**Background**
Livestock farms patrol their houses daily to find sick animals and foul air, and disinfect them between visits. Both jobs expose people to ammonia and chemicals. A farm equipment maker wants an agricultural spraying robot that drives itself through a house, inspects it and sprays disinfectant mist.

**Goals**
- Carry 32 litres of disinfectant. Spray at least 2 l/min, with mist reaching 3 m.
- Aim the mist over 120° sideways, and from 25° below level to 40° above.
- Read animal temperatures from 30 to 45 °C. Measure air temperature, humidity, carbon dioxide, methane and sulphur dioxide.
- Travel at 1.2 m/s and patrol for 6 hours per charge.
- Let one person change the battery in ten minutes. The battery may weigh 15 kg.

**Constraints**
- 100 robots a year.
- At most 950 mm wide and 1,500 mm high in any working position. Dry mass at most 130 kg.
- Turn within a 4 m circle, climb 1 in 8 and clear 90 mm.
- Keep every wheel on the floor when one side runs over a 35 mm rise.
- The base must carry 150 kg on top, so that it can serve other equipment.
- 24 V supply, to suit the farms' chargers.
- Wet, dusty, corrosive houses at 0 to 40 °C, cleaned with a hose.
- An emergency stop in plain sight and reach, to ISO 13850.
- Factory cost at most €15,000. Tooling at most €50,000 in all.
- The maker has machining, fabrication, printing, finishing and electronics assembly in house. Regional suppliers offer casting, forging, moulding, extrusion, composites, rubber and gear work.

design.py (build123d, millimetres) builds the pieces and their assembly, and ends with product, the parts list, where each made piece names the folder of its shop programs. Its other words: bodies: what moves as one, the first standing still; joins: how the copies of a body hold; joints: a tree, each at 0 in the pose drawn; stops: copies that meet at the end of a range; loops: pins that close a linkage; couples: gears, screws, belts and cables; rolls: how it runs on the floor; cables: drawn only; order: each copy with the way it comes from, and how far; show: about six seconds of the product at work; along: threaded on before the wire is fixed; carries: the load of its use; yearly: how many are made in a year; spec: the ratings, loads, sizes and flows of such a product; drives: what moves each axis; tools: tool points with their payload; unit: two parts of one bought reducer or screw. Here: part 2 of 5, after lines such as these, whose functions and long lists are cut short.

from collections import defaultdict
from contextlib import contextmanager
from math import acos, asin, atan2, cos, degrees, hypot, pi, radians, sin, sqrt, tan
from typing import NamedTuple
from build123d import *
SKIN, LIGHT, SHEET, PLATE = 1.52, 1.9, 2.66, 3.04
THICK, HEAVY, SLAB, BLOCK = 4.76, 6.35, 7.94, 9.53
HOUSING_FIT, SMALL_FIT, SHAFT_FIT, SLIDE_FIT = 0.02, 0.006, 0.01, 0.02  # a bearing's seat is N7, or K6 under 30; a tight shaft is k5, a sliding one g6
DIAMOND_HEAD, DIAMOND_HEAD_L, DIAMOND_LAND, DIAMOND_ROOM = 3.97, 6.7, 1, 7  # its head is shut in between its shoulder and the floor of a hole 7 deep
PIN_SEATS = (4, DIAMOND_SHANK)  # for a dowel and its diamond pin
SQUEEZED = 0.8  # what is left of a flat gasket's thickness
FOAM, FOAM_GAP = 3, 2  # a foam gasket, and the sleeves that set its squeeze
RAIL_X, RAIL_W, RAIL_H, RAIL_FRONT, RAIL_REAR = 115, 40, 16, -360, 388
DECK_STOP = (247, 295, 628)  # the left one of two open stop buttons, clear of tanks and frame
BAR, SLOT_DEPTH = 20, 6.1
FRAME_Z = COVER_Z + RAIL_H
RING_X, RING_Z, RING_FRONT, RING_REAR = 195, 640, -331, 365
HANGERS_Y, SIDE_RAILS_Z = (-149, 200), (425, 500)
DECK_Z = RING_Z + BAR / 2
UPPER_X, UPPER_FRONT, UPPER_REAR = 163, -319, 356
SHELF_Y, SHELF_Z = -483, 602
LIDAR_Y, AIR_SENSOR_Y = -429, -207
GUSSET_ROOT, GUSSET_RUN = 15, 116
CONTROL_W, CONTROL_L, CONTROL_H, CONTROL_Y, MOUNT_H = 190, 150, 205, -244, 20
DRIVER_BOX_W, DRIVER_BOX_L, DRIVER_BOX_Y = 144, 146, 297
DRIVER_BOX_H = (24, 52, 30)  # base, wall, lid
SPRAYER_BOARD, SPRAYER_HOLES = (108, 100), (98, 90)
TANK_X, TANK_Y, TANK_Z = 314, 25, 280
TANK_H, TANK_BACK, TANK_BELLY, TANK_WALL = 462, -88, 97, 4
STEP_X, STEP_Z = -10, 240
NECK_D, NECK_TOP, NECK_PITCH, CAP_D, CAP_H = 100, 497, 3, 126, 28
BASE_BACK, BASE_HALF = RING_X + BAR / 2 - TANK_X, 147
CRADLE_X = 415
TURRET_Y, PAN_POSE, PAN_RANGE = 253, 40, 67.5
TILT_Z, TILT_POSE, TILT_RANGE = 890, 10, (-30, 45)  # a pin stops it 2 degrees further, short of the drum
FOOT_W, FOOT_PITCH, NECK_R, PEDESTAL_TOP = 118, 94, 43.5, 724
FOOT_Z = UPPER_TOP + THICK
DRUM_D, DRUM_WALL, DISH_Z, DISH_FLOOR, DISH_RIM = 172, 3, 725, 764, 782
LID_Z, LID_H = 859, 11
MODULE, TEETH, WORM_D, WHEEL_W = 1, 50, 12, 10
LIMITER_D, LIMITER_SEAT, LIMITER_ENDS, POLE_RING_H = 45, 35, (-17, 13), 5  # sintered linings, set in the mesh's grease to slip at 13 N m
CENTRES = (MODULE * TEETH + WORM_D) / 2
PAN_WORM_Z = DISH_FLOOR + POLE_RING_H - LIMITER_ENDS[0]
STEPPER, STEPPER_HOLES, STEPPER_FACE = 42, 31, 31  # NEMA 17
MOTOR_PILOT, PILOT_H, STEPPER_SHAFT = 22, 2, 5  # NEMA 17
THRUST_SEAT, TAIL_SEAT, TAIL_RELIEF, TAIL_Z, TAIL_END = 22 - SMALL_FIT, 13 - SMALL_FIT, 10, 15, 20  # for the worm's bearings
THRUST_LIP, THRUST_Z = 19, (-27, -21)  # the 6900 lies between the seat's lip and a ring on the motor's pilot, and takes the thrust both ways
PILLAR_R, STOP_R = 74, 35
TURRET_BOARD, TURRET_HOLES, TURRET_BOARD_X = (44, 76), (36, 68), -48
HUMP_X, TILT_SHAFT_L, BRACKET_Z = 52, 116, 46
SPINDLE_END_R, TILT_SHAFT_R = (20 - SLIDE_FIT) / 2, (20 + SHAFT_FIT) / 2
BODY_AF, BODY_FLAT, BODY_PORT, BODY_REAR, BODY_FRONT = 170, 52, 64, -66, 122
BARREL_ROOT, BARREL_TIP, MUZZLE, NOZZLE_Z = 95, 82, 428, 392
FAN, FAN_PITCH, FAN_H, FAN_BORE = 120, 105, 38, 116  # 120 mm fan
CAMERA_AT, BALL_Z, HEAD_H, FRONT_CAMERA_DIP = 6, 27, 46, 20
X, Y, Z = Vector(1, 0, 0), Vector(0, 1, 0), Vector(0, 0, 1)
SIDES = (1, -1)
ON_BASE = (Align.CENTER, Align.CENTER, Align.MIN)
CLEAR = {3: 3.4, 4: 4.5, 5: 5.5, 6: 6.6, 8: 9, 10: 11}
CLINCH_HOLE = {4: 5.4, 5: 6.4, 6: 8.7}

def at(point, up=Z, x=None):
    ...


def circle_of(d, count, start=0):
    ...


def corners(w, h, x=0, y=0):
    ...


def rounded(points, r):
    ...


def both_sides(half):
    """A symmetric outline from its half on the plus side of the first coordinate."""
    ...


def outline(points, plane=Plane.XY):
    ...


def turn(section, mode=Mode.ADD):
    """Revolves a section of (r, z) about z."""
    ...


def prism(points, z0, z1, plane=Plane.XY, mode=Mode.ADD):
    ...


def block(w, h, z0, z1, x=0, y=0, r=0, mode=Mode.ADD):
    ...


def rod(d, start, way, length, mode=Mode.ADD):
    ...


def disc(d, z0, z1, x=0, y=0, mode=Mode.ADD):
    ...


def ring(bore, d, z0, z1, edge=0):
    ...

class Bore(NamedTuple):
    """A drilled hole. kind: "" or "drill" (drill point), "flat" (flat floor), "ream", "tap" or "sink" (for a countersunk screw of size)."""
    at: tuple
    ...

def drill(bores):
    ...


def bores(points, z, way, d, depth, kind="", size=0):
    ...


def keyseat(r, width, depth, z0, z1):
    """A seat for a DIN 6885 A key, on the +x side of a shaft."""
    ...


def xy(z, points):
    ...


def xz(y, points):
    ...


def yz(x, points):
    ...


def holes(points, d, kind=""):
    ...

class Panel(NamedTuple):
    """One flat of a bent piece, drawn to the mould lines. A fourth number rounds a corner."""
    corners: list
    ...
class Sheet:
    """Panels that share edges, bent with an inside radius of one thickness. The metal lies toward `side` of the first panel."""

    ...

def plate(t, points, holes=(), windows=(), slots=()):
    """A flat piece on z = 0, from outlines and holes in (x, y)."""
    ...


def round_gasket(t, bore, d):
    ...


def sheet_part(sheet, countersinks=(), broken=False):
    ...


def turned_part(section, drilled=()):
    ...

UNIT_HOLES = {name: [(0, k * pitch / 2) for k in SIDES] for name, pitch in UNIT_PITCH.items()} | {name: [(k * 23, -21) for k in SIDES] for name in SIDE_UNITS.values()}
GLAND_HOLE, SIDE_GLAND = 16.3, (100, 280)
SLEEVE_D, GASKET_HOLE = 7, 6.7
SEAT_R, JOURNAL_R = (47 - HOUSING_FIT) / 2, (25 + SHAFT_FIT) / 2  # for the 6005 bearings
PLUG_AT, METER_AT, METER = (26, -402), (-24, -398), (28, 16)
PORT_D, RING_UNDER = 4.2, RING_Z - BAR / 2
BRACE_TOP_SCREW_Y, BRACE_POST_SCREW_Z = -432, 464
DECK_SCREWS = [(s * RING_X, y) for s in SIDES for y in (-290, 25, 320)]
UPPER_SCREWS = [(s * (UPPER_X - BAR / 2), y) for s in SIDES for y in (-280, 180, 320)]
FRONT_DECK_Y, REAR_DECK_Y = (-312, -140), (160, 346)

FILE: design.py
FRONT_DECK_SCREWS = [(s * (UPPER_X + BAR / 2), y) for s in SIDES for y in (-285, -160)]
REAR_DECK_SCREWS = [(s * (UPPER_X + BAR / 2), y) for s in SIDES for y in (180, 326)]
SHELF_SCREWS = [(s * RAIL_X, y) for s in SIDES for y in (-460, -362)]
FOOT_SCREWS = corners(FOOT_PITCH, FOOT_PITCH)
AIR_SCREWS, LIDAR_DOWELS = circle_of(80, 3, 90), [(44, 0), (-44, 0)]
DECK_PORTS, DECK_PORT_D = [(-30, 110), (40, -90)], 36
DECK_ANTENNA = (-25, -90)


def deck():
    return plate(SHEET, both_sides([(RING_X + BAR / 2, RING_FRONT - BAR / 2, 2), (RING_X + BAR / 2, RING_REAR + BAR / 2, 2)]),
                 holes(DECK_SCREWS + UPPER_SCREWS, CLEAR[5]) + holes(DECK_PORTS, DECK_PORT_D) + holes([DECK_ANTENNA], GLAND_HOLE))


def make_deck():
    return sheet_part(deck())


STOP_BRACKET_SCREWS = [(RING_X + BAR / 2, DECK_STOP[1] + k * 24, RING_Z) for k in SIDES]


def stop_bracket():
    """A shelf on the ring's outer slot.."""
    (x, y, z), root, half = DECK_STOP, RING_X + BAR / 2, 34
    shelf = Panel(xy(z - PLATE, [(root, y - half), (x + half, y - half, 12), (x + half, y + half, 12), (root, y + half)]), holes([(x, y, z - PLATE)], 22.3))
    back = Panel(yz(root, [(y - half, z - PLATE), (y + half, z - PLATE), (y + half, DECK_Z, 3), (y - half, DECK_Z, 3)]), holes(STOP_BRACKET_SCREWS, CLEAR[5]))
    return Sheet(PLATE, Z, shelf, back)


def make_stop_bracket():
    return sheet_part(stop_bracket())


def front_deck():
    return plate(SHEET, both_sides([(UPPER_X + BAR, y, 3) for y in FRONT_DECK_Y]),
                 holes(FRONT_DECK_SCREWS, CLEAR[5]) + holes([(x, y + AIR_SENSOR_Y) for x, y in AIR_SCREWS], CLEAR[4]))


def make_front_deck():
    return sheet_part(front_deck())


def rear_deck():
    return plate(THICK, both_sides([(UPPER_X + BAR, y, 3) for y in REAR_DECK_Y]),
                 holes(REAR_DECK_SCREWS, CLEAR[5]) + holes([(x, y + TURRET_Y) for x, y in FOOT_SCREWS], CLINCH_HOLE[6]))


def make_rear_deck():
    return sheet_part(rear_deck())


def shelf_plate():
    return plate(SHEET, both_sides([(RAIL_X + BAR / 2, SHELF_Y - BAR / 2, 2), (RAIL_X + BAR / 2, RING_FRONT - BAR / 2 - 1, 2)]),
                 holes(SHELF_SCREWS, CLEAR[5]) + holes([(0, LIDAR_Y)], 6.8) + [((x, LIDAR_Y), d, "ream") for (x, _), d in zip(LIDAR_DOWELS, PIN_SEATS)])


def make_shelf_plate():
    return sheet_part(shelf_plate())


def shelf_brace():
    # the tabs stand back from the wings' bends, to clear the punch
    x, top, back = RAIL_X + BAR / 2, SHELF_Z - BAR / 2, RING_FRONT - BAR / 2

    def lean(points):
        return [(p[0], SHELF_Y - 5 + (top - 2 - p[1]) * 0.69, *p[1:]) for p in points]

    vee = Panel(lean(both_sides([(0, 458, 8), (87, 534, 20), (103, top - 4), (x, top - 4), (x, 394), (112, 394), (90, 425, 6)])),
                holes(lean([(s * RAIL_X, BRACE_POST_SCREW_Z - 0.8) for s in SIDES]), 9))  # for the driver
    panels = []
    for s in SIDES:
        wing = lean([(s * x, top - 4), (s * x, 394)]) + yz(s * x, [(back, 394), (back, 478), (back - 18, 470, 4), (-420, top - 24), (-420, top), (-482, top)])
        panels += [Panel(wing, slots=[((s * x, y0, z0), (s * x, y1, z1), 6) for y0, z0, y1, z1 in ((-428, 545, -402, 503), (-392, 486, -366, 446))]),
                   Panel(xy(top, [(s * x, -448), (s * x, -420), (s * (x - 19), -420, 4), (s * (x - 19), -442, 4)]), holes([(s * RAIL_X, BRACE_TOP_SCREW_Y, top)], CLINCH_HOLE[5])),
                   Panel(xz(back, [(s * x, 448), (s * x, 478), (s * (x - 19), 478, 4), (s * (x - 19), 454, 4)]), holes([(s * RAIL_X, back, BRACE_POST_SCREW_Z)], CLEAR[5]))]
    return Sheet(SHEET, Y + Z, vee, *panels)


def make_shelf_brace():
    return sheet_part(shelf_brace())


GUSSET_POST_Z, GUSSET_TAB = (414, 544), 10


def side_gusset(s):
    """From the post at y = 0 out to the ring, toward +y."""
    x0, x1, y1 = RAIL_X + BAR / 2, RING_X + BAR / 2, GUSSET_ROOT + GUSSET_RUN
    span = hypot(x1 - x0, GUSSET_RUN)

    def web(points):
        return [(s * (x0 + (x1 - x0) * p[0] / span), GUSSET_ROOT + GUSSET_RUN * p[0] / span, *p[1:]) for p in points]

    lattice = Panel(web([(0, 386), (0, 568), (30, 555), (84, 592), (116, RING_UNDER - 2), (span, RING_UNDER - 2), (span, 596), (112, 505), (30, 394)]),
                    windows=[web(rounded(w, 2)) for w in ([(46, 545), (77, 569), (93, 506), (44, 436)], [(102, 594), (121, 615), (131, 612), (113, 552)])],
                    slots=[(*web(ends), 5) for ends in ([(88, 582), (103, 524)], [(16, 410), (16, 544)], [(29, 414), (29, 538)])])
    tabs = [Panel(yz(s * x0, [(GUSSET_ROOT, z - 14), (GUSSET_ROOT, z + 14), (-BAR / 2, z + 14, 4), (-BAR / 2, z - 14, 4)]), holes([(s * x0, 0, z)], CLEAR[5])) for z in GUSSET_POST_Z]
    head = Panel(yz(s * x1, [(y1, 596), (y1, RING_UNDER - 2), (y1 + 2, DECK_Z, 3), (y1 + 2 * GUSSET_TAB, DECK_Z, 3), (y1 + 2 * GUSSET_TAB, 612)]), holes([(s * x1, y1 + GUSSET_TAB, RING_Z)], CLEAR[5]))
    return Sheet(SHEET, s * X, lattice, *tabs, head)


def make_side_gusset_left():
    return sheet_part(side_gusset(1))


def make_side_gusset_right():
    return sheet_part(side_gusset(-1))


REAR_GUSSET_SCREWS = [(s * x, z) for s in SIDES for x, z in ((163, RING_Z), (RAIL_X, 427))]


def rear_gusset():
    lights = [[(151, 626), (122, 626), (130, 500)], [(98, 626), (84, 626), (58, 474), (92, 452)], [(70, 626), (44, 626), (29, 479), (46, 479)], [(32, 626), (5, 626), (4, 479), (19, 479)]]
    return plate(SHEET, both_sides([(46, 461, 10), (86, 430), (102, 408), (138, 408, 5), (138, 483), (174, DECK_Z, 5)]), holes(REAR_GUSSET_SCREWS, CLEAR[5]),
                 [rounded([(s * x, z) for x, z in light], 2) for s in SIDES for light in lights])


def make_rear_gusset():
    return sheet_part(rear_gusset())


TRAY_X, VALVE_Y = 93, 30
TRAY_SCREWS = [(s * 60, y) for s in SIDES for y in HANGERS_Y]
MOUNTS = corners(140, 110)
DRIVER_BOX_SCREWS = corners(DRIVER_BOX_W - 18, DRIVER_BOX_L - 18)
VALVE_SCREWS, VALVE_FOOT = [(23, 0), (-23, 0)], 3


def tray():
    z = FRAME_Z
    spots = holes([(x, y + DRIVER_BOX_Y, z) for x, y in DRIVER_BOX_SCREWS], CLEAR[4]) + holes([(x, y + VALVE_Y, z) for x, y in VALVE_SCREWS], CLINCH_HOLE[4])
    top = Panel(xy(z, both_sides([(TRAY_X, -352, 6), (TRAY_X, 437, 16)])), holes(xy(z, TRAY_SCREWS + [(x, y + CONTROL_Y) for x, y in MOUNTS]), CLEAR[5]) + spots)
    return Sheet(SHEET, -Z, top, *[Panel(yz(s * TRAY_X, [(-335, z), (400, z), (400, z - 15.5), (-335, z - 15.5)])) for s in SIDES])


def make_tray():
    return sheet_part(tray(), broken=True)


CASE_X, CASE_Y, CASE_RIM = CONTROL_W / 2 - 2 * SKIN - FOAM_GAP, CONTROL_L / 2, 16
CASE_SCREWS = [(s * 50, z) for s in SIDES for z in (CASE_RIM / 2, CONTROL_H - CASE_RIM / 2)] + [(s * (CASE_Y - CASE_RIM / 2), CONTROL_H / 2) for s in SIDES]
CASE_EDGE, CASE_WINDOW = (rounded(corners(CONTROL_L - 2 * rim, CONTROL_H - 2 * rim, 0, CONTROL_H / 2), 3) for rim in (0, CASE_RIM))
COMPUTER_Z, COMPUTER_SCREWS = 122, corners(100, 75)  # on the back
ROOF_UNITS, TERMINALS_AT = {"Converter": (-45, -30), "Network switch": (35, -26)}, (0, 10)  # their screws go in with sealant
CASE_GLANDS, FRONT_GLANDS = [(x, 50) for x in (-60, -30, 0, 30, 60)] + [(-62, 22), (62, 22)], [(PLUG_AT[0], 17), (-45, 60)]
BACK_SCREWS = [(u, v + COMPUTER_Z) for u, v in COMPUTER_SCREWS]
ROOF_SCREWS = [(x + u, y + v) for name, (x, y) in ROOF_UNITS.items() for u, v in UNIT_HOLES[name]]
TERMINAL_SCREWS = [(TERMINALS_AT[0] + u, TERMINALS_AT[1] + v) for u, v in UNIT_HOLES["Terminal block"]]


def control_case():
    """Front and frames are welded to it all round; it carries the units and sheds their heat."""
    x, y, h = CASE_X, CASE_Y, CONTROL_H
    back = Panel(xz(y, both_sides([(x, 0), (x, h)])), holes(xz(y, CASE_GLANDS), GLAND_HOLE) + holes(xz(y, BACK_SCREWS), CLEAR[4]))
    plan = both_sides([(x, y), (x, SKIN - y)])
    return Sheet(SKIN, -Y, back, Panel(xy(0, plan), holes(xy(0, MOUNTS), CLEAR[5]) + holes(xy(0, TERMINAL_SCREWS), CLEAR[4])), Panel(xy(h, plan), holes(xy(h, ROOF_SCREWS), CLEAR[4])))


def make_control_case():
    return sheet_part(control_case())


def control_frame():
    return plate(SKIN, CASE_EDGE, holes(CASE_SCREWS, CLINCH_HOLE[4]), [CASE_WINDOW])


def make_control_frame():
    return sheet_part(control_frame())


def control_gasket():
    return plate(FOAM, CASE_EDGE, holes(CASE_SCREWS, GASKET_HOLE), [CASE_WINDOW])


def make_control_gasket():
    return sheet_part(control_gasket())


def control_front():
    return plate(SKIN, both_sides([(CASE_X, 0), (CASE_X, CONTROL_H)]), holes(FRONT_GLANDS, GLAND_HOLE))


def make_control_front():
    return sheet_part(control_front())


def control_door():
    """A plain lid, alike on both sides."""
    return plate(SKIN, CASE_EDGE, holes(CASE_SCREWS, CLEAR[4]))


def make_control_door():
    return sheet_part(control_door())


BOX_WALL, BOARD_Z, BOX_GLANDS = 2.5, 11, [(x, 30) for x in (-39, -13, 13, 39)]
BOX_GASKET, BOX_STOP_D = 1.5, 7.5
BOX_GAP = SQUEEZED * BOX_GASKET


def box_gasket():
    x, y, (u, v) = DRIVER_BOX_W / 2 - BOX_WALL, DRIVER_BOX_L / 2 - BOX_WALL, (a - 7 for a in DRIVER_BOX_SCREWS[0])
    return plate(BOX_GASKET, rounded(corners(DRIVER_BOX_W, DRIVER_BOX_L), 12), holes(DRIVER_BOX_SCREWS, BOX_STOP_D + 0.2), [both_sides([(u, -y), (u, -v, 7), (x, -v), (x, v), (u, v, 7), (u, y)])])


def make_box_gasket():
    return sheet_part(box_gasket())


def gasket_stops(z0, z1):
    """The screws clamp through these, and not through the gasket."""
    for x, y in DRIVER_BOX_SCREWS:
        disc(BOX_STOP_D, z0, z1, x, y)


def box_shell(z0, z1, grow=0):
    """A length of the driver box's wall, with a boss in each corner."""
    block(DRIVER_BOX_W + grow, DRIVER_BOX_L + grow, z0, z1, r=12)
    block(DRIVER_BOX_W - 2 * BOX_WALL, DRIVER_BOX_L - 2 * BOX_WALL, z0, z1, r=9.5, mode=Mode.SUBTRACT)
    for x, y in DRIVER_BOX_SCREWS:
        disc(14, z0, z1, x, y)


def make_driver_box_base():
    h = DRIVER_BOX_H[0]
    with BuildPart() as part:
        box_shell(0, h - BOX_GAP, 3)
        gasket_stops(0, h)
        block(DRIVER_BOX_W, DRIVER_BOX_L, 0, BOX_WALL, r=12)
        for x, y in corners(*SPRAYER_HOLES):
            disc(7, 0, BOARD_Z, x, y)
        drill(bores(DRIVER_BOX_SCREWS, 0, Z, CLEAR[4], h) + bores(corners(*SPRAYER_HOLES), BOARD_Z, -Z, 2.3, 9, "flat"))
    return part.part


def make_driver_box_wall():
    h = DRIVER_BOX_H[1]
    with BuildPart() as part:
        box_shell(0, h)
        drill(bores(DRIVER_BOX_SCREWS, 0, Z, 3.3, h) + [Bore((x, -DRIVER_BOX_L / 2, z), Y, 16.4, BOX_WALL + 0.1, "flat") for x, z in BOX_GLANDS])
    return part.part


def make_driver_box_lid():
    h = DRIVER_BOX_H[2]
    with BuildPart() as part:
        block(DRIVER_BOX_W + 3, DRIVER_BOX_L + 3, BOX_GAP, h, r=12)
        fillet(part.edges().group_by(Axis.Z)[-1], 4)
        block(DRIVER_BOX_W - 2 * BOX_WALL, DRIVER_BOX_L - 2 * BOX_WALL, 0, h - BOX_WALL, r=9.5, mode=Mode.SUBTRACT)
        for x, y in DRIVER_BOX_SCREWS:
            disc(14, BOX_GAP, h - BOX_WALL, x, y)
        gasket_stops(0, h - BOX_WALL)
        drill(bores(DRIVER_BOX_SCREWS, h, -Z, CLEAR[4], h) + bores(DRIVER_BOX_SCREWS, h, -Z, 9, h - 4, "flat"))
    return part.part


BOARD_T = 1.6
SPRAYER_PLUGS = {"right pump": (-36, -42), "fan": (-18, -42), "valve": (0, -42), "supply": (18, -42), "left pump": (36, -42), "right level": (-47, -22), "left level": (47, -22)}
TURRET_PLUGS = {"supply": (-16, 2), "pan motor": (0, -32), "tilt motor": (-16, -19), "pan encoder": (0, 32), "tilt encoder": (-16, 19)}


def bare_board(size, pitch):
    with BuildPart() as part:
        block(*size, 0, BOARD_T)
        drill(bores(corners(*pitch), 0, Z, 3.2, BOARD_T))
    return part.part


def make_sprayer_board():
    return bare_board(SPRAYER_BOARD, SPRAYER_HOLES)


def make_turret_board():
    return bare_board(TURRET_BOARD, TURRET_HOLES)


# ---------------------------------------------------------------- tanks and cradles

TANK_PORTS = [((22, -19), 12), ((22, 19), 23)]  # outlet and level switch, both fitted from outside
TANK_HOLES = [Bore((*p, 0), Z, d, TANK_WALL + 1) for p, d in TANK_PORTS]
SHOULDER_HALF, ANCHOR_Z, CLIP_Z, TANK_MOUTH = 150, 400, 404, 90
TANK_END = [(160, 0, 30), (162, 110, 300), (141, 350, 50), (SHOULDER_HALF, 378, 50), (SHOULDER_HALF, 436, 32), (60, TANK_H - 8, 200)]  # y, z and radius, from the foot up
TANK_FRONT = [(80, -20), (TANK_BELLY, 75, 250), (TANK_BELLY, 235, 900), (74, TANK_H + 10)]  # x, z and radius
TANK_COLLAR = [(-10, 420), (62, 420), (62, 452), (58, TANK_H, 7), (-10, TANK_H)]
TANK_LIP = (1, 154, 10, 32, 145)  # x, y, radius and ends of the lip down each end; a hollow bead, since a fin wouldn't fill
LABEL = at((TANK_BELLY - 11.5, 0, 322), Vector(1, 0, 0.097), Y)


def inset(points, w):
    """An outline, counter-clockwise and with its radii, moved inward by w."""
    moved = []
    for before, here, after in zip(points[-1:] + points[:-1], points, points[1:] + points[:1]):
        p = Vector(*here[:2])
        u, v = (p - Vector(*before[:2])).normalized(), (Vector(*after[:2]) - p).normalized()
        q = p + Z.cross(u + v) * (w / (1 + u.dot(v)))
        moved.append((q.X, q.Y, *[r - w if u.cross(v).Z > 0 else r + w for r in here[2:]]))
    return moved


def capsule(r, z0, z1):
    return Solid.revolve(outline([(0, z0 - r), (r, z0 - r, r - 0.01), (r, z1 + r, r - 0.01), (0, z1 + r)], Plane.XZ).face(), 360, Axis.Z)


def tank_body(w):
    """The tank's outside (w = 0), or the room inside a wall of w."""
    with BuildPart() as part:
        prism(inset(both_sides(TANK_END), w), TANK_BACK + w, TANK_BELLY + 10, Plane.YZ)
        prism(inset([(TANK_BACK - 20, -20), *TANK_FRONT, (TANK_BACK - 20, TANK_H + 10)], w), -200, 200, Plane.XZ, Mode.INTERSECT)
        belly = [edge for face in part.faces() if face.normal_at().X > 0.9 for edge in face.edges()]
        fillet([edge for edge in belly if belly.count(edge) == 1], 20 - w)
        fillet(part.faces().sort_by(Axis.X)[0].edges(), 27 - w)
        prism([(TANK_BACK - 5, -5), (STEP_X + w, -5), (STEP_X + w, STEP_Z + w, 12 + w), (TANK_BACK - 5, STEP_Z + w)], -200, 200, Plane.XZ, Mode.SUBTRACT)  # room for the pump base
        fillet(part.edges(Select.NEW), 7 - w)
        turn([(max(p[0], 0), *p[1:]) for p in inset(TANK_COLLAR, w)])
        with BuildPart(Plane(LABEL).offset(-w), mode=Mode.SUBTRACT) as label:
            Box(150 + 2 * w, 96 + 2 * w, 30, align=ON_BASE)
            fillet(label.edges(), 5 + w)
        add([capsule(9 + w, 62, 236).moved(Pos(TANK_BELLY + 3.5, y, 0)) for y in (-84, 0, 84)], mode=Mode.SUBTRACT)
        x, y, r, *ends = TANK_LIP
        add([capsule(r - w, *ends).moved(Pos(x, s * y, 0)) for s in SIDES])
    return part.part


def make_tank():
    with BuildPart() as part:
        add(tank_body(0))
        add(tank_body(TANK_WALL), mode=Mode.SUBTRACT)
        disc(TANK_MOUTH, TANK_H - 2 * TANK_WALL, TANK_H, mode=Mode.SUBTRACT)
        drill(TANK_HOLES)
    return part.part


NECK_H, NECK_BORE, NECK_FLANGE = NECK_TOP - TANK_H, 82, 4
BASKET_D, BASKET_RIM = 87, 1.5  # the seat of the filler basket
FILLER_NECK = [(NECK_BORE / 2, -TANK_WALL), (TANK_MOUTH / 2 - 0.1, -TANK_WALL, -1), (TANK_MOUTH / 2 - 0.1, 0), (53, 0), (53, NECK_FLANGE, -1), (NECK_D / 2 - 2, NECK_FLANGE), (NECK_D / 2 - 2, 10),
               (NECK_D / 2, 10), (NECK_D / 2, NECK_H, -2), (BASKET_D / 2, NECK_H), (BASKET_D / 2, NECK_H - BASKET_RIM), (NECK_BORE / 2, NECK_H - BASKET_RIM)]
NECK_THREAD = dict(d=NECK_D, pitch=NECK_PITCH, start=NECK_H, end=10)


def make_filler_neck():
    return turned_part(FILLER_NECK)  # a piece of its own, so that its thread is cut


CAP_DEPTH, CAP_VENT = 22, 2
TANK_CAP = [(NECK_D / 2, 0, -1), (CAP_D / 2, 0, 3), (CAP_D / 2, CAP_H, 9), (CAP_VENT / 2, CAP_H), (CAP_VENT / 2, CAP_DEPTH), (NECK_D / 2 + 1, CAP_DEPTH), (NECK_D / 2 + 1, CAP_DEPTH - 6), (NECK_D / 2, CAP_DEPTH - 6)]
CAP_THREAD = dict(d=NECK_D, pitch=NECK_PITCH, start=0, end=CAP_DEPTH - 6, inside=True)


def make_tank_cap():
    return turned_part(TANK_CAP)


def cap_gasket():
    return round_gasket(FOAM, 91, NECK_D + 2.4)  # narrow and soft, so that a hand's 3 N m squeezes it


def make_cap_gasket():
    return sheet_part(cap_gasket())


def strap_anchor():
    return plate(6, rounded(corners(46, 20), 4), slots=[((-12, 0), (12, 0), 7)])


def make_strap_anchor():
    return sheet_part(strap_anchor())


LUG_W, LUG_H, LUG_INSERT = 20, 20, 8
LUG_SCREWS = [(STEP_X - LUG_W / 2, z) for z in (60, 184)]
LUG_HOLE = [Bore((-LUG_W / 2, 0, LUG_H / 2), -Y, 6, LUG_INSERT + 2)]


def tank_lug():
    """Welded to the tank's step, with the base as the jig."""
    return plate(LUG_H, [(0, 0), (-LUG_W, 0, -2), (-LUG_W, -18), (0, -30)])


def make_tank_lug():
    return sheet_part(tank_lug(), LUG_HOLE)


def lance_clip():
    return plate(15, [(-13, 0), (13, 0), (13, 20, 3), (4, 20, 1), (6, 7, 4), (-6, 7, 4), (-4, 20, 1), (-13, 20, 3)])


def make_lance_clip():
    return sheet_part(lance_clip())


BASE_RAIL_SCREWS = [(y, z - TANK_Z) for y in (-128, 128) for z in SIDE_RAILS_Z]
SEAT_SCREWS, TANK_FOOT_SCREWS = [(-80, 184), (-60, 220)], [(x, 17) for x in (-84, -31)]
KNOB_AT, PUMP_PLUG_AT, BLANKS_AT = (-44, 186), (-52, 148), [(-40, 184), (-59, 184)]
PUMP_AT, PUMP_SCREWS = (-56, 0), corners(44, 76)
BASE_PORT_Z, FOOT_PORTS, FOOT_PORT_D = 180, [(-42, -118), (-42, 118)], 24


def tank_base():
    low, x = -25, BASE_BACK
    back = Panel(yz(x, both_sides([(BASE_HALF, low), (BASE_HALF, STEP_Z - 1)])), holes(yz(x, BASE_RAIL_SCREWS), CLEAR[5]) + holes([(x, 0, BASE_PORT_Z)], DECK_PORT_D))
    fittings = {-1: [(KNOB_AT, 10.3), (PUMP_PLUG_AT, 16.3)], 1: [(p, 12) for p in BLANKS_AT]}
    ends = [Panel(xz(s * BASE_HALF, [(x, low), (x, STEP_Z - 1), (STEP_X - 1, STEP_Z - 1, 13), (STEP_X - 1, low, 16)]),
                  holes(xz(s * BASE_HALF, SEAT_SCREWS + TANK_FOOT_SCREWS + LUG_SCREWS), CLEAR[5]) + [((u, s * BASE_HALF, z), d, "") for (u, z), d in fittings[s]]) for s in SIDES]
    return Sheet(SHEET, X, back, *ends)


def make_tank_base():
    return sheet_part(tank_base())


def tank_seat():
    y, x0, x1 = BASE_HALF - SHEET, BASE_BACK + 7, STEP_X - 12
    top = Panel(xy(STEP_Z, [(x0, -y), (x1, -y), (x1, y), (x0, y)]))
    return Sheet(SHEET, -Z, top, *[Panel(xz(s * y, [(x0, STEP_Z), (x1, STEP_Z), (x1, 208, 4), (-70, 208, 4), (-70, 174, 4), (x0, 174, 4)]), holes(xz(s * y, SEAT_SCREWS), CLINCH_HOLE[5])) for s in SIDES])


def make_tank_seat():
    return sheet_part(tank_seat())


def tank_foot():
    y, x0, x1, z = BASE_HALF - SHEET, BASE_BACK + 7, STEP_X - 8, -SHEET
    bay = [(74, -40, 6), (2, -40, 12), (2, 40, 12), (74, 40, 6)]  # the tank's fittings hang free in it
    floor = Panel(xy(z, [(x0, -y), (74, -y, 24), *bay, (74, y, 24), (x0, y)]), holes(xy(z, [(PUMP_AT[0] + u, v) for u, v in PUMP_SCREWS]), CLEAR[4]) + holes(xy(z, FOOT_PORTS), FOOT_PORT_D))
    return Sheet(SHEET, Z, floor, *[Panel(xz(s * y, [(x0, z), (x1, z), (x1, 29, 4), (x0, 29, 4)]), holes(xz(s * y, TANK_FOOT_SCREWS), CLINCH_HOLE[5])) for s in SIDES])


def make_tank_foot():
    return sheet_part(tank_foot())


CRADLE_Y = (HANGERS_Y[0] - BAR / 2, HANGERS_Y[1] + BAR / 2)
CRADLE_SCREWS_Z = (555, 612)


def cradle(s):
    front, rear = CRADLE_Y

    def end(y, points):
        return xz(y, [(s * p[0], *p[1:]) for p in points])

    screws, notch = [(RING_X, z) for z in CRADLE_SCREWS_Z], [(186, RING_UNDER - 2), (209, RING_UNDER - 2), (209, 648)]
    band = Panel(yz(s * CRADLE_X, [(front, 452), (front, 556), (rear, 380), (rear, 293), (40, 287, 20)]),
                 windows=[yz(s * CRADLE_X, rounded(w, 4)) for w in ([(-108, 494), (22, 430), (-6, 363), (-106, 443)], [(52, 415), (168, 360), (165, 316), (66, 310), (18, 342)])])
    fore = Panel(end(front, [(CRADLE_X, 452), (CRADLE_X, 556), *notch[::-1], (186, 526), (145, 526, 3), (145, 507, 3), (225, 499)]),
                 holes(end(front, screws), CLEAR[5]), [end(front, rounded([(236, 608), (390, 542), (390, 484), (232, 523)], 4))])
    arch = [(250, 316, 5), (340, 316, 20), (362, 293, 10)]  # 20 clear of the tyre
    lights = [(344, 434), (396, 366), (388, 338), (336, 400)], [(352, 358), (378, 316), (352, 324)], [(272, 420), (272, 520), (296, 520), (328, 458), (320, 420)]
    aft = Panel(end(rear, [(CRADLE_X, 293), (CRADLE_X, 380), (352, 450, 20), (275, 590, 20), (272, 648), *notch[::-1], (186, 542), (225, 542), (258, 500, 20), *arch]),
                holes(end(rear, screws), CLEAR[5]), [end(rear, rounded(w, 3)) for w in lights])
    return Sheet(PLATE, s * X, band, fore, aft)


def make_cradle_left():
    return sheet_part(cradle(1), broken=True)


def make_cradle_right():
    return sheet_part(cradle(-1), broken=True)


# ---------------------------------------------------------------- turret

PEDESTAL_Z, PEDESTAL_SCREWS = FOOT_Z + SLAB, circle_of(64, 4, 45)
FOOT_SINKS = bores(PEDESTAL_SCREWS, 0, Z, CLEAR[6], SLAB, "sink", 6)


def turret_foot():
    return plate(SLAB, rounded(corners(FOOT_W, FOOT_W), 8), holes(FOOT_SCREWS + PEDESTAL_SCREWS, CLEAR[6]))


def make_turret_foot():
    return sheet_part(turret_foot(), FOOT_SINKS)


PAN_BEARINGS_Z, SPINDLE_TOP, GLAND_Z = (DISH_Z + 8, DISH_FLOOR - 12), PAN_WORM_Z + LIMITER_ENDS[1] + 10, 16
PEDESTAL_ROOM, SPINDLE_BORE, SPINDLE_R = 28, 10, (25 - SLIDE_FIT) / 2  # the cable's way and the bearings' seat
PEDESTAL = [(r, z - PEDESTAL_Z, *edge) for r, z, *edge in [
    (22, PEDESTAL_Z, -0.5), (NECK_R, PEDESTAL_Z, -0.5), (NECK_R, PEDESTAL_TOP, -1), (15, PEDESTAL_TOP), (15, PAN_BEARINGS_Z[0], -0.8), (SPINDLE_R, PAN_BEARINGS_Z[0]),
    (SPINDLE_R, DISH_FLOOR - 0.5, -0.5), (SPINDLE_END_R, DISH_FLOOR - 0.5), (SPINDLE_END_R, SPINDLE_TOP - 15), (9.2, SPINDLE_TOP - 15), (9.2, SPINDLE_TOP - 13), (SPINDLE_END_R, SPINDLE_TOP - 13),
    (SPINDLE_END_R, SPINDLE_TOP, -0.8), (SPINDLE_BORE / 2, SPINDLE_TOP, -0.5), (SPINDLE_BORE / 2, PEDESTAL_Z + PEDESTAL_ROOM), (22, PEDESTAL_Z + PEDESTAL_ROOM)]]
PEDESTAL_THREAD = dict(d=20, pitch=1, start=SPINDLE_TOP - PEDESTAL_Z, end=SPINDLE_TOP - 13 - PEDESTAL_Z)
TILT_KEYSEAT = (TILT_SHAFT_R, 6, 2.5, -14, 6)  # DIN 6885-3, from the wheel's middle
PEDESTAL_KEYSEAT = (SPINDLE_END_R, *TILT_KEYSEAT[1:3], *(z + PAN_WORM_Z - PEDESTAL_Z for z in TILT_KEYSEAT[3:]))
STOP_PIN_DEPTH = 14
PEDESTAL_HOLES = (bores(PEDESTAL_SCREWS, 0, Z, 6, 14, "tap") + bores([(0, STOP_R)], PEDESTAL_TOP - PEDESTAL_Z, -Z, 8, STOP_PIN_DEPTH, "ream")
                  + [Bore((0, 1.5 - NECK_R, GLAND_Z), Y, 12, 21, "tap", 1.5)])
GLAND_SEAT = Bore((0, -NECK_R, GLAND_Z), Y, 19, 1.5, "flat")


def make_pedestal():
    with BuildPart() as part:
        turn(PEDESTAL)
        keyseat(*PEDESTAL_KEYSEAT)
        drill([GLAND_SEAT, *PEDESTAL_HOLES])
    return part.part


DRUM_IN, FLOOR_H = DRUM_D / 2 - DRUM_WALL, DISH_FLOOR - DISH_Z
DISH_STEPS, PAN_RIB = (12, 33), (PAN_BEARINGS_Z[0] + 12 - DISH_Z, PAN_BEARINGS_Z[1] - DISH_Z)
PAN_DISH = [(SEAT_R, 0, -0.5), (NECK_R, 0, -1), (NECK_R, DISH_STEPS[0]), (67.5, DISH_STEPS[0], -2), (67.5, DISH_STEPS[1]), (DRUM_D / 2, DISH_STEPS[1], -1.5), (DRUM_D / 2, DISH_RIM - DISH_Z),
            (DRUM_IN - 0.1, DISH_RIM - DISH_Z), (DRUM_IN - 0.1, DISH_RIM - DISH_Z + 3, -0.4), (DRUM_IN - 1.5, DISH_RIM - DISH_Z + 3), (DRUM_IN - 1.5, FLOOR_H),
            (SEAT_R, FLOOR_H, -0.4), (SEAT_R, PAN_RIB[1]), (21, PAN_RIB[1]), (21, PAN_RIB[0]), (SEAT_R, PAN_RIB[0])]
PAN_SPACER = ring(25.2, 30, *PAN_RIB, 0.3)  # the spindle's nut clamps through it, and not through the balls
PILLARS, HEAD_SCREWS, HEAD_R = circle_of(2 * PILLAR_R, 3), [(5, 0), (-5, 0)], 29
BRACKET_SCREWS = [(-14, -10), (-14, 6)]
PAN_DISH_HOLES = (bores(PILLARS, FLOOR_H, -Z, CLEAR[4], 6) + bores([(CENTRES - x, z) for x, z in BRACKET_SCREWS], FLOOR_H, -Z, 4, 9, "tap")
                  + bores([(x, HEAD_R) for x, _ in HEAD_SCREWS] + corners(*TURRET_HOLES, TURRET_BOARD_X), FLOOR_H, -Z, 3, 8, "tap"))
STOP_GROOVE = (PAN_RANGE + 3, 9.525, 6)  # half its angle, its width and its depth


def make_pan_dish():
    half, width, depth = STOP_GROOVE
    with BuildPart() as part:
        turn(PAN_DISH)
        with BuildSketch():
            with BuildLine(mode=Mode.PRIVATE):
                arc = CenterArc((0, 0), STOP_R, 90 - half, 2 * half)
            SlotArc(arc, width)
        extrude(amount=depth, mode=Mode.SUBTRACT)
        drill(PAN_DISH_HOLES)
    return part.part


def make_pan_spacer():
    return turned_part(PAN_SPACER)


LID_RIM = 5
DRUM_GASKET = 1.5  # one at each end of the shell; the pillars set the squeeze
SHELL_Z = DISH_RIM + SQUEEZED * DRUM_GASKET
SHELL_L = LID_Z + LID_H - LID_RIM - DISH_RIM - 2 * SQUEEZED * DRUM_GASKET
DRUM_SHELL = ring(2 * DRUM_IN, DRUM_D, 0, SHELL_L)


def drum_gasket():
    return round_gasket(DRUM_GASKET, 2 * DRUM_IN, DRUM_D - 0.4)


def make_drum_gasket():
    return sheet_part(drum_gasket())


def make_drum_shell():
    return turned_part(DRUM_SHELL)


PILLAR_D, PILLAR_L = 10, LID_Z - DISH_FLOOR
PILLAR_TAPS = [Bore((0, 0, 0), Z, 4, 12, "tap"), Bore((0, 0, PILLAR_L), -Z, 4, 12, "tap")]


def make_pillar():
    with BuildPart() as part:
        disc(PILLAR_D, 0, PILLAR_L)
        drill(PILLAR_TAPS)
    return part.part


DRUM_LID = [(0, 0), (DRUM_IN - 0.1, 0, -0.5), (DRUM_IN - 0.1, LID_H - LID_RIM), (DRUM_D / 2, LID_H - LID_RIM), (DRUM_D / 2, LID_H, -3), (0, LID_H)]
TILT_HEAD_X, LID_PORT = POLE_RING_H - LIMITER_ENDS[0], (14, HEAD_R)
POST_SIZE = (10, 18, TILT_Z - LID_Z - LID_H + 10)  # the read head's post
POST_FEET = [(TILT_HEAD_X + POST_SIZE[0] / 2, HEAD_R + u) for u, _ in HEAD_SCREWS]

HUMP_SCREWS, HUMP_DOWELS = corners(2 * HUMP_X - 12, 60), corners(2 * HUMP_X - 12, 36)[::2]
TILT_PIN_X, TILT_PIN_D, TILT_PIN_L, TILT_PIN_DEPTH = -31, 8, 40, 14  # the stop pin's tip swings in a slot of the lid
TILT_MIDDLE, TILT_SWING = sum(TILT_RANGE) / 2, radians((TILT_RANGE[1] - TILT_RANGE[0]) / 2 + 2)
STOP_SLOT_L = round(2 * (TILT_SHAFT_R + TILT_PIN_L - TILT_PIN_DEPTH) * sin(TILT_SWING) + TILT_PIN_D * cos(TILT_SWING) - 0.5, 1)
LID_SLOTS = [(18, 36.6, 0, 5), (54, 22, 0, 5), (13, STOP_SLOT_L, TILT_PIN_X, 5)]  # length, width, middle and radius, for the tilt wheel, its limiter and the stop pin
MOTOR_SCREWS = corners(STEPPER_HOLES, STEPPER_HOLES)
LID_HOLES = (bores(PILLARS, LID_H, -Z, CLEAR[4], LID_H, "sink", 4) + bores(HUMP_SCREWS, LID_H, -Z, CLEAR[4], LID_H) + bores([LID_PORT], LID_H, -Z, 8, LID_H)
             + [Bore((*p, LID_H), -Z, d, 4, "ream") for p, d in zip(HUMP_DOWELS, PIN_SEATS)] + bores(POST_FEET, LID_H, -Z, CLEAR[3], LID_H) + bores([(x, y - CENTRES) for x, y in MOTOR_SCREWS], 0, Z, 3, 7, "tap"))
THRUST_DEPTH = STEPPER_FACE + THRUST_Z[1]


def make_drum_lid():
    with BuildPart() as part:
        turn(DRUM_LID)
        for w, h, x, r in LID_SLOTS:
            block(w, h, 0, LID_H, x, r=r, mode=Mode.SUBTRACT)
        disc(THRUST_SEAT, 0, THRUST_DEPTH, 0, -CENTRES, Mode.SUBTRACT)
        disc(THRUST_LIP, 0, LID_H, 0, -CENTRES, Mode.SUBTRACT)
        drill(LID_HOLES)
    return part.part


POST_TAPS = ([Bore((-POST_SIZE[0] / 2, 0, POST_SIZE[2] - 10 + u), X, 3, POST_SIZE[0], "tap") for u, _ in HEAD_SCREWS] + bores([(0, u) for u, _ in HEAD_SCREWS], 0, Z, 3, 7, "tap"))


def make_head_post():
    """It holds the tilt's read head level with the axis, as the dish holds the pan's.."""
    with BuildPart() as part:
        block(*POST_SIZE[:2], 0, POST_SIZE[2])
        drill(POST_TAPS)
    return part.part


THRUST_RING = ring(THRUST_LIP, MOTOR_PILOT - 0.2, PILOT_H - STEPPER_FACE, THRUST_Z[0])


def make_thrust_ring():
    return turned_part(THRUST_RING)


WORM_LEAD, WORM_L, WORM_ROOT, BACKLASH = pi * MODULE, 20, WORM_D / 2 - 1.25 * MODULE, 0.15
WORM_END, WORM_COLLAR, WORM_SOCKET, WORM_CLIP_Z = THRUST_Z[0] - 2.7, -15, -6, THRUST_Z[0] - 1.05
WORM_SEAT_R, WORM_TAIL_R = (10 + SHAFT_FIT) / 2, (6 - SLIDE_FIT) / 2
WORM_TIP_R, WORM_NECK_R = WORM_D / 2 + MODULE, 4.6
WORM_CHAMFER = WORM_TIP_R - WORM_NECK_R  # both ends of the thread are chamfered to under its root, so it runs out without a feather edge
WORM = [(STEPPER_SHAFT / 2, WORM_END, -0.3), (WORM_SEAT_R, WORM_END, -0.3), (WORM_SEAT_R, WORM_CLIP_Z), (4, WORM_CLIP_Z), (4, THRUST_Z[0]), (WORM_SEAT_R, THRUST_Z[0]), (WORM_SEAT_R, THRUST_Z[1]),
        (6.25, THRUST_Z[1]), (6.25, WORM_COLLAR), (WORM_NECK_R, WORM_COLLAR), (WORM_NECK_R, -WORM_L / 2), (WORM_TIP_R, -WORM_L / 2, -WORM_CHAMFER), (WORM_TIP_R, WORM_L / 2, -WORM_CHAMFER), (4, WORM_L / 2),
        (4, TAIL_Z - 0.5), (WORM_TAIL_R, TAIL_Z - 0.5), (WORM_TAIL_R, TAIL_END, -0.3), (0, TAIL_END), (0, WORM_SOCKET + 1.5), (STEPPER_SHAFT / 2, WORM_SOCKET)]  # its tail floats in the 686
WORM_TAP = [Bore((6.25, 0, -18), -X, 3, 4.2, "tap")]
WORM_GROOVE = WORM_LEAD / 2 - 2 * 1.25 * MODULE * tan(radians(20)) + BACKLASH  # its width at the root


def make_worm():
    """One right-hand start; the groove passes +x at z = 0."""
    top, flare = WORM_TIP_R + 0.3, tan(radians(20))
    wide = WORM_GROOVE / 2 + (top - WORM_ROOT) * flare
    groove = outline([(WORM_ROOT, -WORM_GROOVE / 2), (top, -wide), (top, wide), (WORM_ROOT, WORM_GROOVE / 2)], Plane.XZ).face()
    one_turn = Solid.sweep(groove, Wire([Edge.make_helix(WORM_LEAD, WORM_LEAD, WORM_D / 2)]), is_frenet=True)
    with BuildPart() as part:
        turn(WORM)
        for k in range(-4, 4):
            add(one_turn.moved(Pos(0, 0, k * WORM_LEAD)), mode=Mode.SUBTRACT)
        rod(3, WORM_TAP[0].at, -X, 5, Mode.SUBTRACT)
    return part.part


WHEEL_R, THROAT_R, HOB_R = MODULE * (TEETH + 3) / 2, WORM_D / 2 - MODULE, WORM_D / 2 + 1.25 * MODULE


def wheel_gap(z):
    """The room that the worm's thread sweeps out of the wheel, in the plane z."""
    reach, pitch_r = sqrt(HOB_R ** 2 - z ** 2), MODULE * TEETH / 2

    def flank(r, side):
        angles = []
        for k in range(31):
            u = reach - (reach + r - CENTRES) * k / 30
            along = WORM_LEAD * atan2(z, u) / (2 * pi) + side * (WORM_LEAD / 4 - (hypot(u, z) - WORM_D / 2) * tan(radians(20)))
            half = sqrt(max(0, r ** 2 - (CENTRES - u) ** 2))
            angles += [side * (asin(w / r) - (w - along) / pitch_r) for w in (half, -half)]
        return r * cos(max(angles)), side * r * sin(max(angles)), z

    root = CENTRES - reach
    left, right = ([flank(root + (WHEEL_R + 0.2 - root) * k / 4, side) for k in range(5)] for side in SIDES)
    return Wire([Edge.make_spline(left), Edge.make_line(left[-1], right[-1]), Edge.make_spline(right[::-1]), Edge.make_line(right[0], left[0])])


def make_worm_wheel():
    """A stock wheel, throated to wrap the worm; a tooth points along +x at z = 0."""
    gap = Solid.make_loft([wheel_gap(k * (WHEEL_W / 2 + 0.1) / 3) for k in range(-3, 4)])
    with BuildPart() as part:
        turn(ring(LIMITER_SEAT, 2 * WHEEL_R, -WHEEL_W / 2, WHEEL_W / 2))
        Torus(CENTRES, THROAT_R, mode=Mode.SUBTRACT)
        add([gap.rotate(Axis.Z, (k + 0.5) * 360 / TEETH) for k in range(TEETH)], mode=Mode.SUBTRACT)
    return part.part


BRACKET_LOW, BRACKET_FOOT, BRACKET_WALL, TAIL_TOP, TAIL_SIDE = DISH_FLOOR - PAN_WORM_Z, 4, -20, 10, 8.5
BRACKET_BAY = LIMITER_D + 2  # room for the pole ring
BRACKET_BOX = ((-21, BRACKET_LOW, -STEPPER_FACE), (13, 21, 23))
BRACKET_HOLES = (bores([p for p in MOTOR_SCREWS if p[0] < 0], -STEPPER_FACE, Z, 3, STEPPER_FACE + BRACKET_WALL, "tap") + [Bore((x, BRACKET_LOW, z), Y, CLEAR[4], BRACKET_FOOT) for x, z in BRACKET_SCREWS]
                 + bores([(0, 0)], 23, -Z, TAIL_RELIEF, 3))


def make_worm_bracket():
    """In the worm's frame, y up.."""
    (x0, y0, z0), (x1, y1, z1) = BRACKET_BOX
    floor = y0 + BRACKET_FOOT
    with BuildPart() as part:
        prism([(y0, z0), (y1, z0), (y1, BRACKET_WALL), (floor, BRACKET_WALL), (floor, TAIL_Z), (TAIL_TOP, TAIL_Z), (TAIL_TOP, z1), (y0, z1)], x0, x1, Plane.YZ)
        prism([(TAIL_SIDE, floor), (x1, floor), (x1, y1), (TAIL_SIDE, y1)], 0, z1, mode=Mode.SUBTRACT)
        rod(BRACKET_BAY, (CENTRES, y0, 0), Y, BRACKET_FOOT, Mode.SUBTRACT)
        for d, start, end in ((THRUST_SEAT, z0, THRUST_Z[1]), (THRUST_LIP, z0, BRACKET_WALL), (TAIL_SEAT, TAIL_Z, TAIL_END)):
            disc(d, start, end, mode=Mode.SUBTRACT)
        drill(BRACKET_HOLES)
    return part.part


HUMP_LOW = LID_Z + LID_H - TILT_Z
HUMP_SECTION = both_sides([(42, HUMP_LOW), (42, 33, 22)])
HUMP_POCKETS = [(80, 78, 14.5), (80, 46, 28)]  # length, width and roof
HUMP_RELIEF_END = TAIL_END + 1.5
HUMP_TAPS, HUMP_PINS = bores(HUMP_SCREWS, HUMP_LOW, Z, 4, 10, "tap"), bores(HUMP_DOWELS, HUMP_LOW, Z, 4, DIAMOND_ROOM, "ream")
TILT_SEAT, BEARING_FLANGE = 32 - HOUSING_FIT, 1.5  # for two flanged bearings
HUMP_CORNER, HUMP_PLAN = 8, rounded(corners(2 * HUMP_X, 84), -10)


def make_tilt_housing():
    with BuildPart() as part:
        prism(HUMP_SECTION, -HUMP_X, HUMP_X, Plane.YZ)
        prism(HUMP_PLAN, HUMP_LOW, 40, mode=Mode.INTERSECT)
        for w, h, roof in HUMP_POCKETS:
            block(w, h, HUMP_LOW, roof, r=HUMP_CORNER, mode=Mode.SUBTRACT)
        disc(TAIL_SEAT, 0, TAIL_END, 0, -CENTRES, Mode.SUBTRACT)
        disc(TAIL_RELIEF, 0, HUMP_RELIEF_END, 0, -CENTRES, Mode.SUBTRACT)
        rod(TILT_SEAT, (HUMP_X, 0, 0), -X, 2 * HUMP_X, Mode.SUBTRACT)
        drill(HUMP_TAPS + HUMP_PINS)
    return part.part


SHAFT_END_SCREWS = [(5.5, 0), (-5.5, 0)]
TILT_SHAFT = [(0, -TILT_SHAFT_L / 2), (TILT_SHAFT_R, -TILT_SHAFT_L / 2, -0.5), (TILT_SHAFT_R, TILT_SHAFT_L / 2, -0.5), (0, TILT_SHAFT_L / 2)]
TILT_SHAFT_TAPS = [b for s in SIDES for b in bores([(y, x) for x, y in SHAFT_END_SCREWS], s * TILT_SHAFT_L / 2, -s * Z, 4, 15, "tap")]
TILT_PIN_WAY = Vector(sin(radians(TILT_MIDDLE)), -cos(radians(TILT_MIDDLE)), 0)  # straight down in the middle of the range
TILT_PIN_HOLE = Bore(TILT_PIN_WAY * TILT_SHAFT_R - Z * TILT_PIN_X, -TILT_PIN_WAY, TILT_PIN_D, TILT_PIN_DEPTH, "ream")
TILT_SPACER = ring(20.1, 23.6, 0, TILT_SHAFT_L / 2 - HUMP_X - BEARING_FLANGE)


def make_tilt_shaft():
    with BuildPart() as part:
        turn(TILT_SHAFT)
        keyseat(*TILT_KEYSEAT)
        drill([*TILT_SHAFT_TAPS, TILT_PIN_HOLE])
    return part.part


def make_tilt_spacer():
    return turned_part(TILT_SPACER)


CANNON_SCREWS = corners(70, 80)
CHEEK_SINKS = [Bore((s * (TILT_SHAFT_L / 2 + PLATE), 0, z), -s * X, CLEAR[4], PLATE, "sink", 4) for s in SIDES for z, _ in SHAFT_END_SCREWS]  # the cones carry the torque without play


def tilt_bracket():
    x, top = TILT_SHAFT_L / 2 + PLATE, BRACKET_Z + PLATE
    saddle = Panel(xy(top, both_sides([(x, -54), (x, 54)])), holes(xy(top, CANNON_SCREWS), CLEAR[5]))
    cheeks = [Panel(yz(s * x, both_sides([(13, -17, 12), (26, 22, 12), (54, 33), (54, top)])), holes([(s * x, 0, z) for z, _ in SHAFT_END_SCREWS], CLEAR[4])) for s in SIDES]
    return Sheet(PLATE, -Z, saddle, *cheeks)


def make_tilt_bracket():
    return sheet_part(tilt_bracket(), CHEEK_SINKS)


# ---------------------------------------------------------------- cannon: z along the barrel, y up

BODY_PORTS, BODY_WALL, BODY_PAD = corners(2 * BODY_PORT, 2 * BODY_PORT), 3, 7


def body_section():
    """The extrusion's outline and its room: three ribs on each corner, a screw port under them, and pads above and below."""
    half, inner = BODY_AF / 2, BODY_AF / 2 - BODY_WALL
    middle = (half + BODY_FLAT) / sqrt(2)

    def corner(points):
        return [((n - u) / sqrt(2), (n + u) / sqrt(2)) for u, n in points]

    ribs = corner([p for u in (-14, 0, 14) for p in ((u - 2, middle), (u - 1.5, middle + 5), (u + 1.5, middle + 5), (u + 2, middle))])
    outer = [(half, BODY_FLAT), *ribs, (BODY_FLAT, half)]
    room = [(inner, BODY_FLAT - 1.2), *corner([(-7, middle - 3), (-4.5, middle - 10.6), (4.5, middle - 10.6), (7, middle - 3)]), (BODY_FLAT - 1.2, inner)]

    def right(quarter, low=(), high=()):
        return [*low, *[(x, -y) for x, y in reversed(quarter)], *quarter, *high]

    return (both_sides(right(outer)),
            both_sides(right(room, [(26, -inner), (29, BODY_PAD - half), (41, BODY_PAD - half), (44, -inner)], [(11, inner), (8, half - BODY_PAD)])))


CAMERA_PORT, CAMERA_PORT_D = (22, BODY_AF / 2, CAMERA_AT - 20), 10
BODY_HOLES = (bores(BODY_PORTS, BODY_REAR, Z, 4, 14, "tap") + bores(BODY_PORTS, BODY_FRONT, -Z, 4, 14, "tap") + [Bore((x, -BODY_AF / 2, z), Y, 5, BODY_PAD, "tap") for x, z in CANNON_SCREWS]
              + [Bore((0, BODY_AF / 2, CAMERA_AT), -Y, 5, BODY_PAD, "tap"), Bore(CAMERA_PORT, -Y, CAMERA_PORT_D, BODY_WALL)])
BODY_PORT_D = 3.3


def make_cannon_body():
    outer, room = body_section()
    with BuildPart() as part:
        prism(outer, BODY_REAR, BODY_FRONT)
        prism(room, BODY_REAR, BODY_FRONT, mode=Mode.SUBTRACT)
        for x, y in BODY_PORTS:
            disc(BODY_PORT_D, BODY_REAR, BODY_FRONT, x, y, Mode.SUBTRACT)
        drill(BODY_HOLES)
    return part.part


FAN_SCREWS = corners(FAN_PITCH, FAN_PITCH)
LINE_PORTS, LINE_PORT_D = [(s * 10, -72) for s in SIDES], 12  # hose and leads leave under the fan, and stay 12 clear of the drum at full tilt
RING_SCREWS, BARREL_FLANGE, BARREL_BORE = circle_of(134, 4, 90), (116, 3.2), BARREL_ROOT - 6
END_PLATE = both_sides([(BODY_FLAT + 4, -BODY_AF / 2, 6), (BODY_AF / 2, -BODY_FLAT - 4, 6), (BODY_AF / 2, BODY_FLAT + 4, 6), (BODY_FLAT + 4, BODY_AF / 2, 6)])


def fan_plate():
    return plate(PLATE, END_PLATE, holes(BODY_PORTS + FAN_SCREWS, CLEAR[4]) + holes([(0, 0)], FAN_BORE) + holes(LINE_PORTS, LINE_PORT_D))


def make_fan_plate():
    return sheet_part(fan_plate())


def barrel_plate():
    return plate(PLATE, END_PLATE, holes(BODY_PORTS, CLEAR[4]) + holes(RING_SCREWS, CLINCH_HOLE[4]) + holes([(0, 0)], BARREL_BORE))


def make_barrel_plate():
    return sheet_part(barrel_plate())


BARREL_GASKET = 1  # it keeps the barrel's flange tight under the ring
RING_H, RING_RECESS = 7, BARREL_FLANGE[1] + SQUEEZED * BARREL_GASKET
BARREL_RING = [(BARREL_FLANGE[0] / 2 + 0.3, 0), (76, 0), (76, RING_H, -1), (BARREL_ROOT / 2 + 1, RING_H, -0.5), (BARREL_ROOT / 2 + 1, RING_RECESS), (BARREL_FLANGE[0] / 2 + 0.3, RING_RECESS)]
BARREL_RING_HOLES = bores(RING_SCREWS, RING_H, -Z, CLEAR[4], RING_H, "sink", 4)


def make_barrel_ring():
    return turned_part(BARREL_RING, BARREL_RING_HOLES)


def barrel_gasket():
    return round_gasket(BARREL_GASKET, BARREL_BORE + 2, BARREL_FLANGE[0])


def make_barrel_gasket():
    return sheet_part(barrel_gasket())


PLATE_FACE = BODY_FRONT + PLATE
BARREL_AT = PLATE_FACE + SQUEEZED * BARREL_GASKET
BARREL_L, HOLDER_L = round(MUZZLE - BARREL_AT), 10
HOLDER_Z = round(NOZZLE_Z - BARREL_AT)
GATE_FLAT = 1  # the gate lies on a flat of the flange, so its vestige stays clear of the ring


def make_barrel():
    root, tip, (flange, lip), seam = BARREL_ROOT / 2, BARREL_TIP / 2, BARREL_FLANGE, BARREL_L - 90
    flat = flange / 2 - GATE_FLAT
    with BuildPart() as part:
        turn([(BARREL_BORE / 2, 0), (flange / 2, 0), (flange / 2, lip - 1.2), (flange / 2 - 0.5, lip), (root + 0.1, lip, 0.8), (tip + 2.5, seam), (tip + 1.7, seam + 1), (tip, BARREL_L, 0.8), (tip - 2, BARREL_L, 0.8),
              (tip - 2.5, HOLDER_Z), (tip - 1, seam)])
        prism([(flat, 0), (flange, 0), (flange, lip), (flat - 0.5, lip), (flat, lip - 1.2)], -tip, tip, Plane.XZ, Mode.SUBTRACT)
        turn([(6.8, HOLDER_Z - HOLDER_L), (9.8, HOLDER_Z - HOLDER_L), (10, HOLDER_Z), (6.65, HOLDER_Z)])  # a hub on three arms holds the nozzle
        for angle in (0, 120, 240):
            prism(both_sides([(1.1, HOLDER_Z - HOLDER_L), (1.3, HOLDER_Z)]), 9, tip - 1, Plane.XZ.rotated((0, 0, angle + 180)))
    return part.part


DUCT_L, DUCT_FLANGE, DUCT_WALL = BODY_FRONT - BODY_REAR - FAN_H - 0.5, 2, 2
DUCT_SLOT_Z = 75


def make_duct():
    """The cone from the fan to the barrel, with a slot for the hose.."""
    with BuildPart() as part:
        block(FAN + 4, FAN + 4, 0, DUCT_FLANGE, r=10)
        turn([(0, 0), (FAN / 2 + 1.5, 0), (FAN / 2 + 1.5, DUCT_FLANGE), (FAN_BORE / 2 + DUCT_WALL - 0.2, DUCT_FLANGE, 0.8), (BARREL_BORE / 2 + DUCT_WALL, DUCT_L), (0, DUCT_L)])
        turn([(0, 0), (FAN_BORE / 2, 0), (BARREL_BORE / 2, DUCT_L), (0, DUCT_L)], Mode.SUBTRACT)
        loft([outline(rounded(corners(w, w + 28, 0, DUCT_SLOT_Z), w / 2), Plane.XZ.offset(y)) for w, y in ((11, 30), (13, 70))], mode=Mode.SUBTRACT)
        drill(bores(FAN_SCREWS, 0, Z, CLEAR[4], DUCT_FLANGE))
    return part.part


G_QUARTER, G_PITCH, NOZZLE_H = 13.157, 1.337, 14  # G1/4
NOZZLE_BORE, NOZZLE_FACE, DIMPLE_D, DIMPLE_SLOPE, JET_R = 7, 2.8, 6, 0.6, 1.6
DIMPLE_Z = NOZZLE_H - DIMPLE_SLOPE * DIMPLE_D / 2
NOZZLE = [(NOZZLE_BORE / 2, -21, -0.5), (G_QUARTER / 2, -21, -1), (G_QUARTER / 2, -3), (5.5, -3), (5.5, 0), (16, 0, -0.5), (16, NOZZLE_H, -1.5), (DIMPLE_D / 2, NOZZLE_H), (0, DIMPLE_Z),
          (0, NOZZLE_H - NOZZLE_FACE), (NOZZLE_BORE / 2, NOZZLE_H - NOZZLE_FACE)]
NOZZLE_THREAD = dict(d=G_QUARTER, pitch=G_PITCH, start=-21, end=-3)
# Four jets, 2.4 l/min at 4 bar, leave the dimple square to its face and break each other up where they meet
NOZZLE_JETS = [Bore((x, y, DIMPLE_Z + DIMPLE_SLOPE * JET_R), Vector(DIMPLE_SLOPE * x, DIMPLE_SLOPE * y, -JET_R).normalized(), 0.8, 2.7) for x, y in circle_of(2 * JET_R, 4)]


def make_nozzle():
    return turned_part(NOZZLE, NOZZLE_JETS)


# ---------------------------------------------------------------- standard parts: screws without a lock nut get medium thread-locker

def hexagon(across):
    return circle_of(across / cos(pi / 6), 6)


def make_screw(kind, d, length):
    """ISO 4762 "Cap", ISO 7380 "Button", ISO 10642 "Sunk", ISO 4026 "Set" or a pan-head "Tapping" screw."""
    r, tip = d / 2, [(0, -length), (d / 2, -length, -0.12 * d)]
    if kind == "Cap":
        wide = {3: 5.5, 4: 7, 5: 8.5, 6: 10, 6.35: 9.5, 8: 13, 10: 16}[d] / 2
        section, top = tip + [(r, 0), (wide, 0), (wide, d, -0.1 * d), (0, d)], d
    elif kind == "Sunk":
        section, top = tip + [(r, -0.62 * d), (1.12 * d, 0), (0, 0)], 0
    elif kind == "Set":
        section, top = tip + [(r, 0), (0, 0)], 0
    else:
        wide, top = (d * 0.95, 0.83 * d) if kind == "Tapping" else ({3: 5.7, 4: 7.6, 5: 9.5, 6: 10.5, 8: 14}[d] / 2, 0.55 * d)
        tip = [(0, -length), (0.3, -length), (r, 0.8 * d - length)] if kind == "Tapping" else tip
        section = tip + [(r, 0), (wide, 0), (wide, 0.4 * top, 0.2 * d), (0.42 * d, top), (0, top)]
    with BuildPart() as part:
        turn(section)
        prism(hexagon((0.8 if kind == "Cap" else 0.5 if kind == "Set" else 0.6) * d), top - 0.4 * d, top, mode=Mode.SUBTRACT)
    return part.part


def make_hex_bolt(d, length):
    """ISO 4017."""
    with BuildPart() as part:
        turn([(0, -length), (d / 2, -length, -0.12 * d), (d / 2, 0), (0, 0)])
        prism(hexagon(1.6 * d), 0, 0.64 * d)
    return part.part


def make_nut(d, across, height, collar=0):
    with BuildPart() as part:
        prism(hexagon(across), 0, height)
        if collar:
            disc(across * 0.92, height, height + collar)
        disc(d, 0, height + collar, mode=Mode.SUBTRACT)
    return part.part
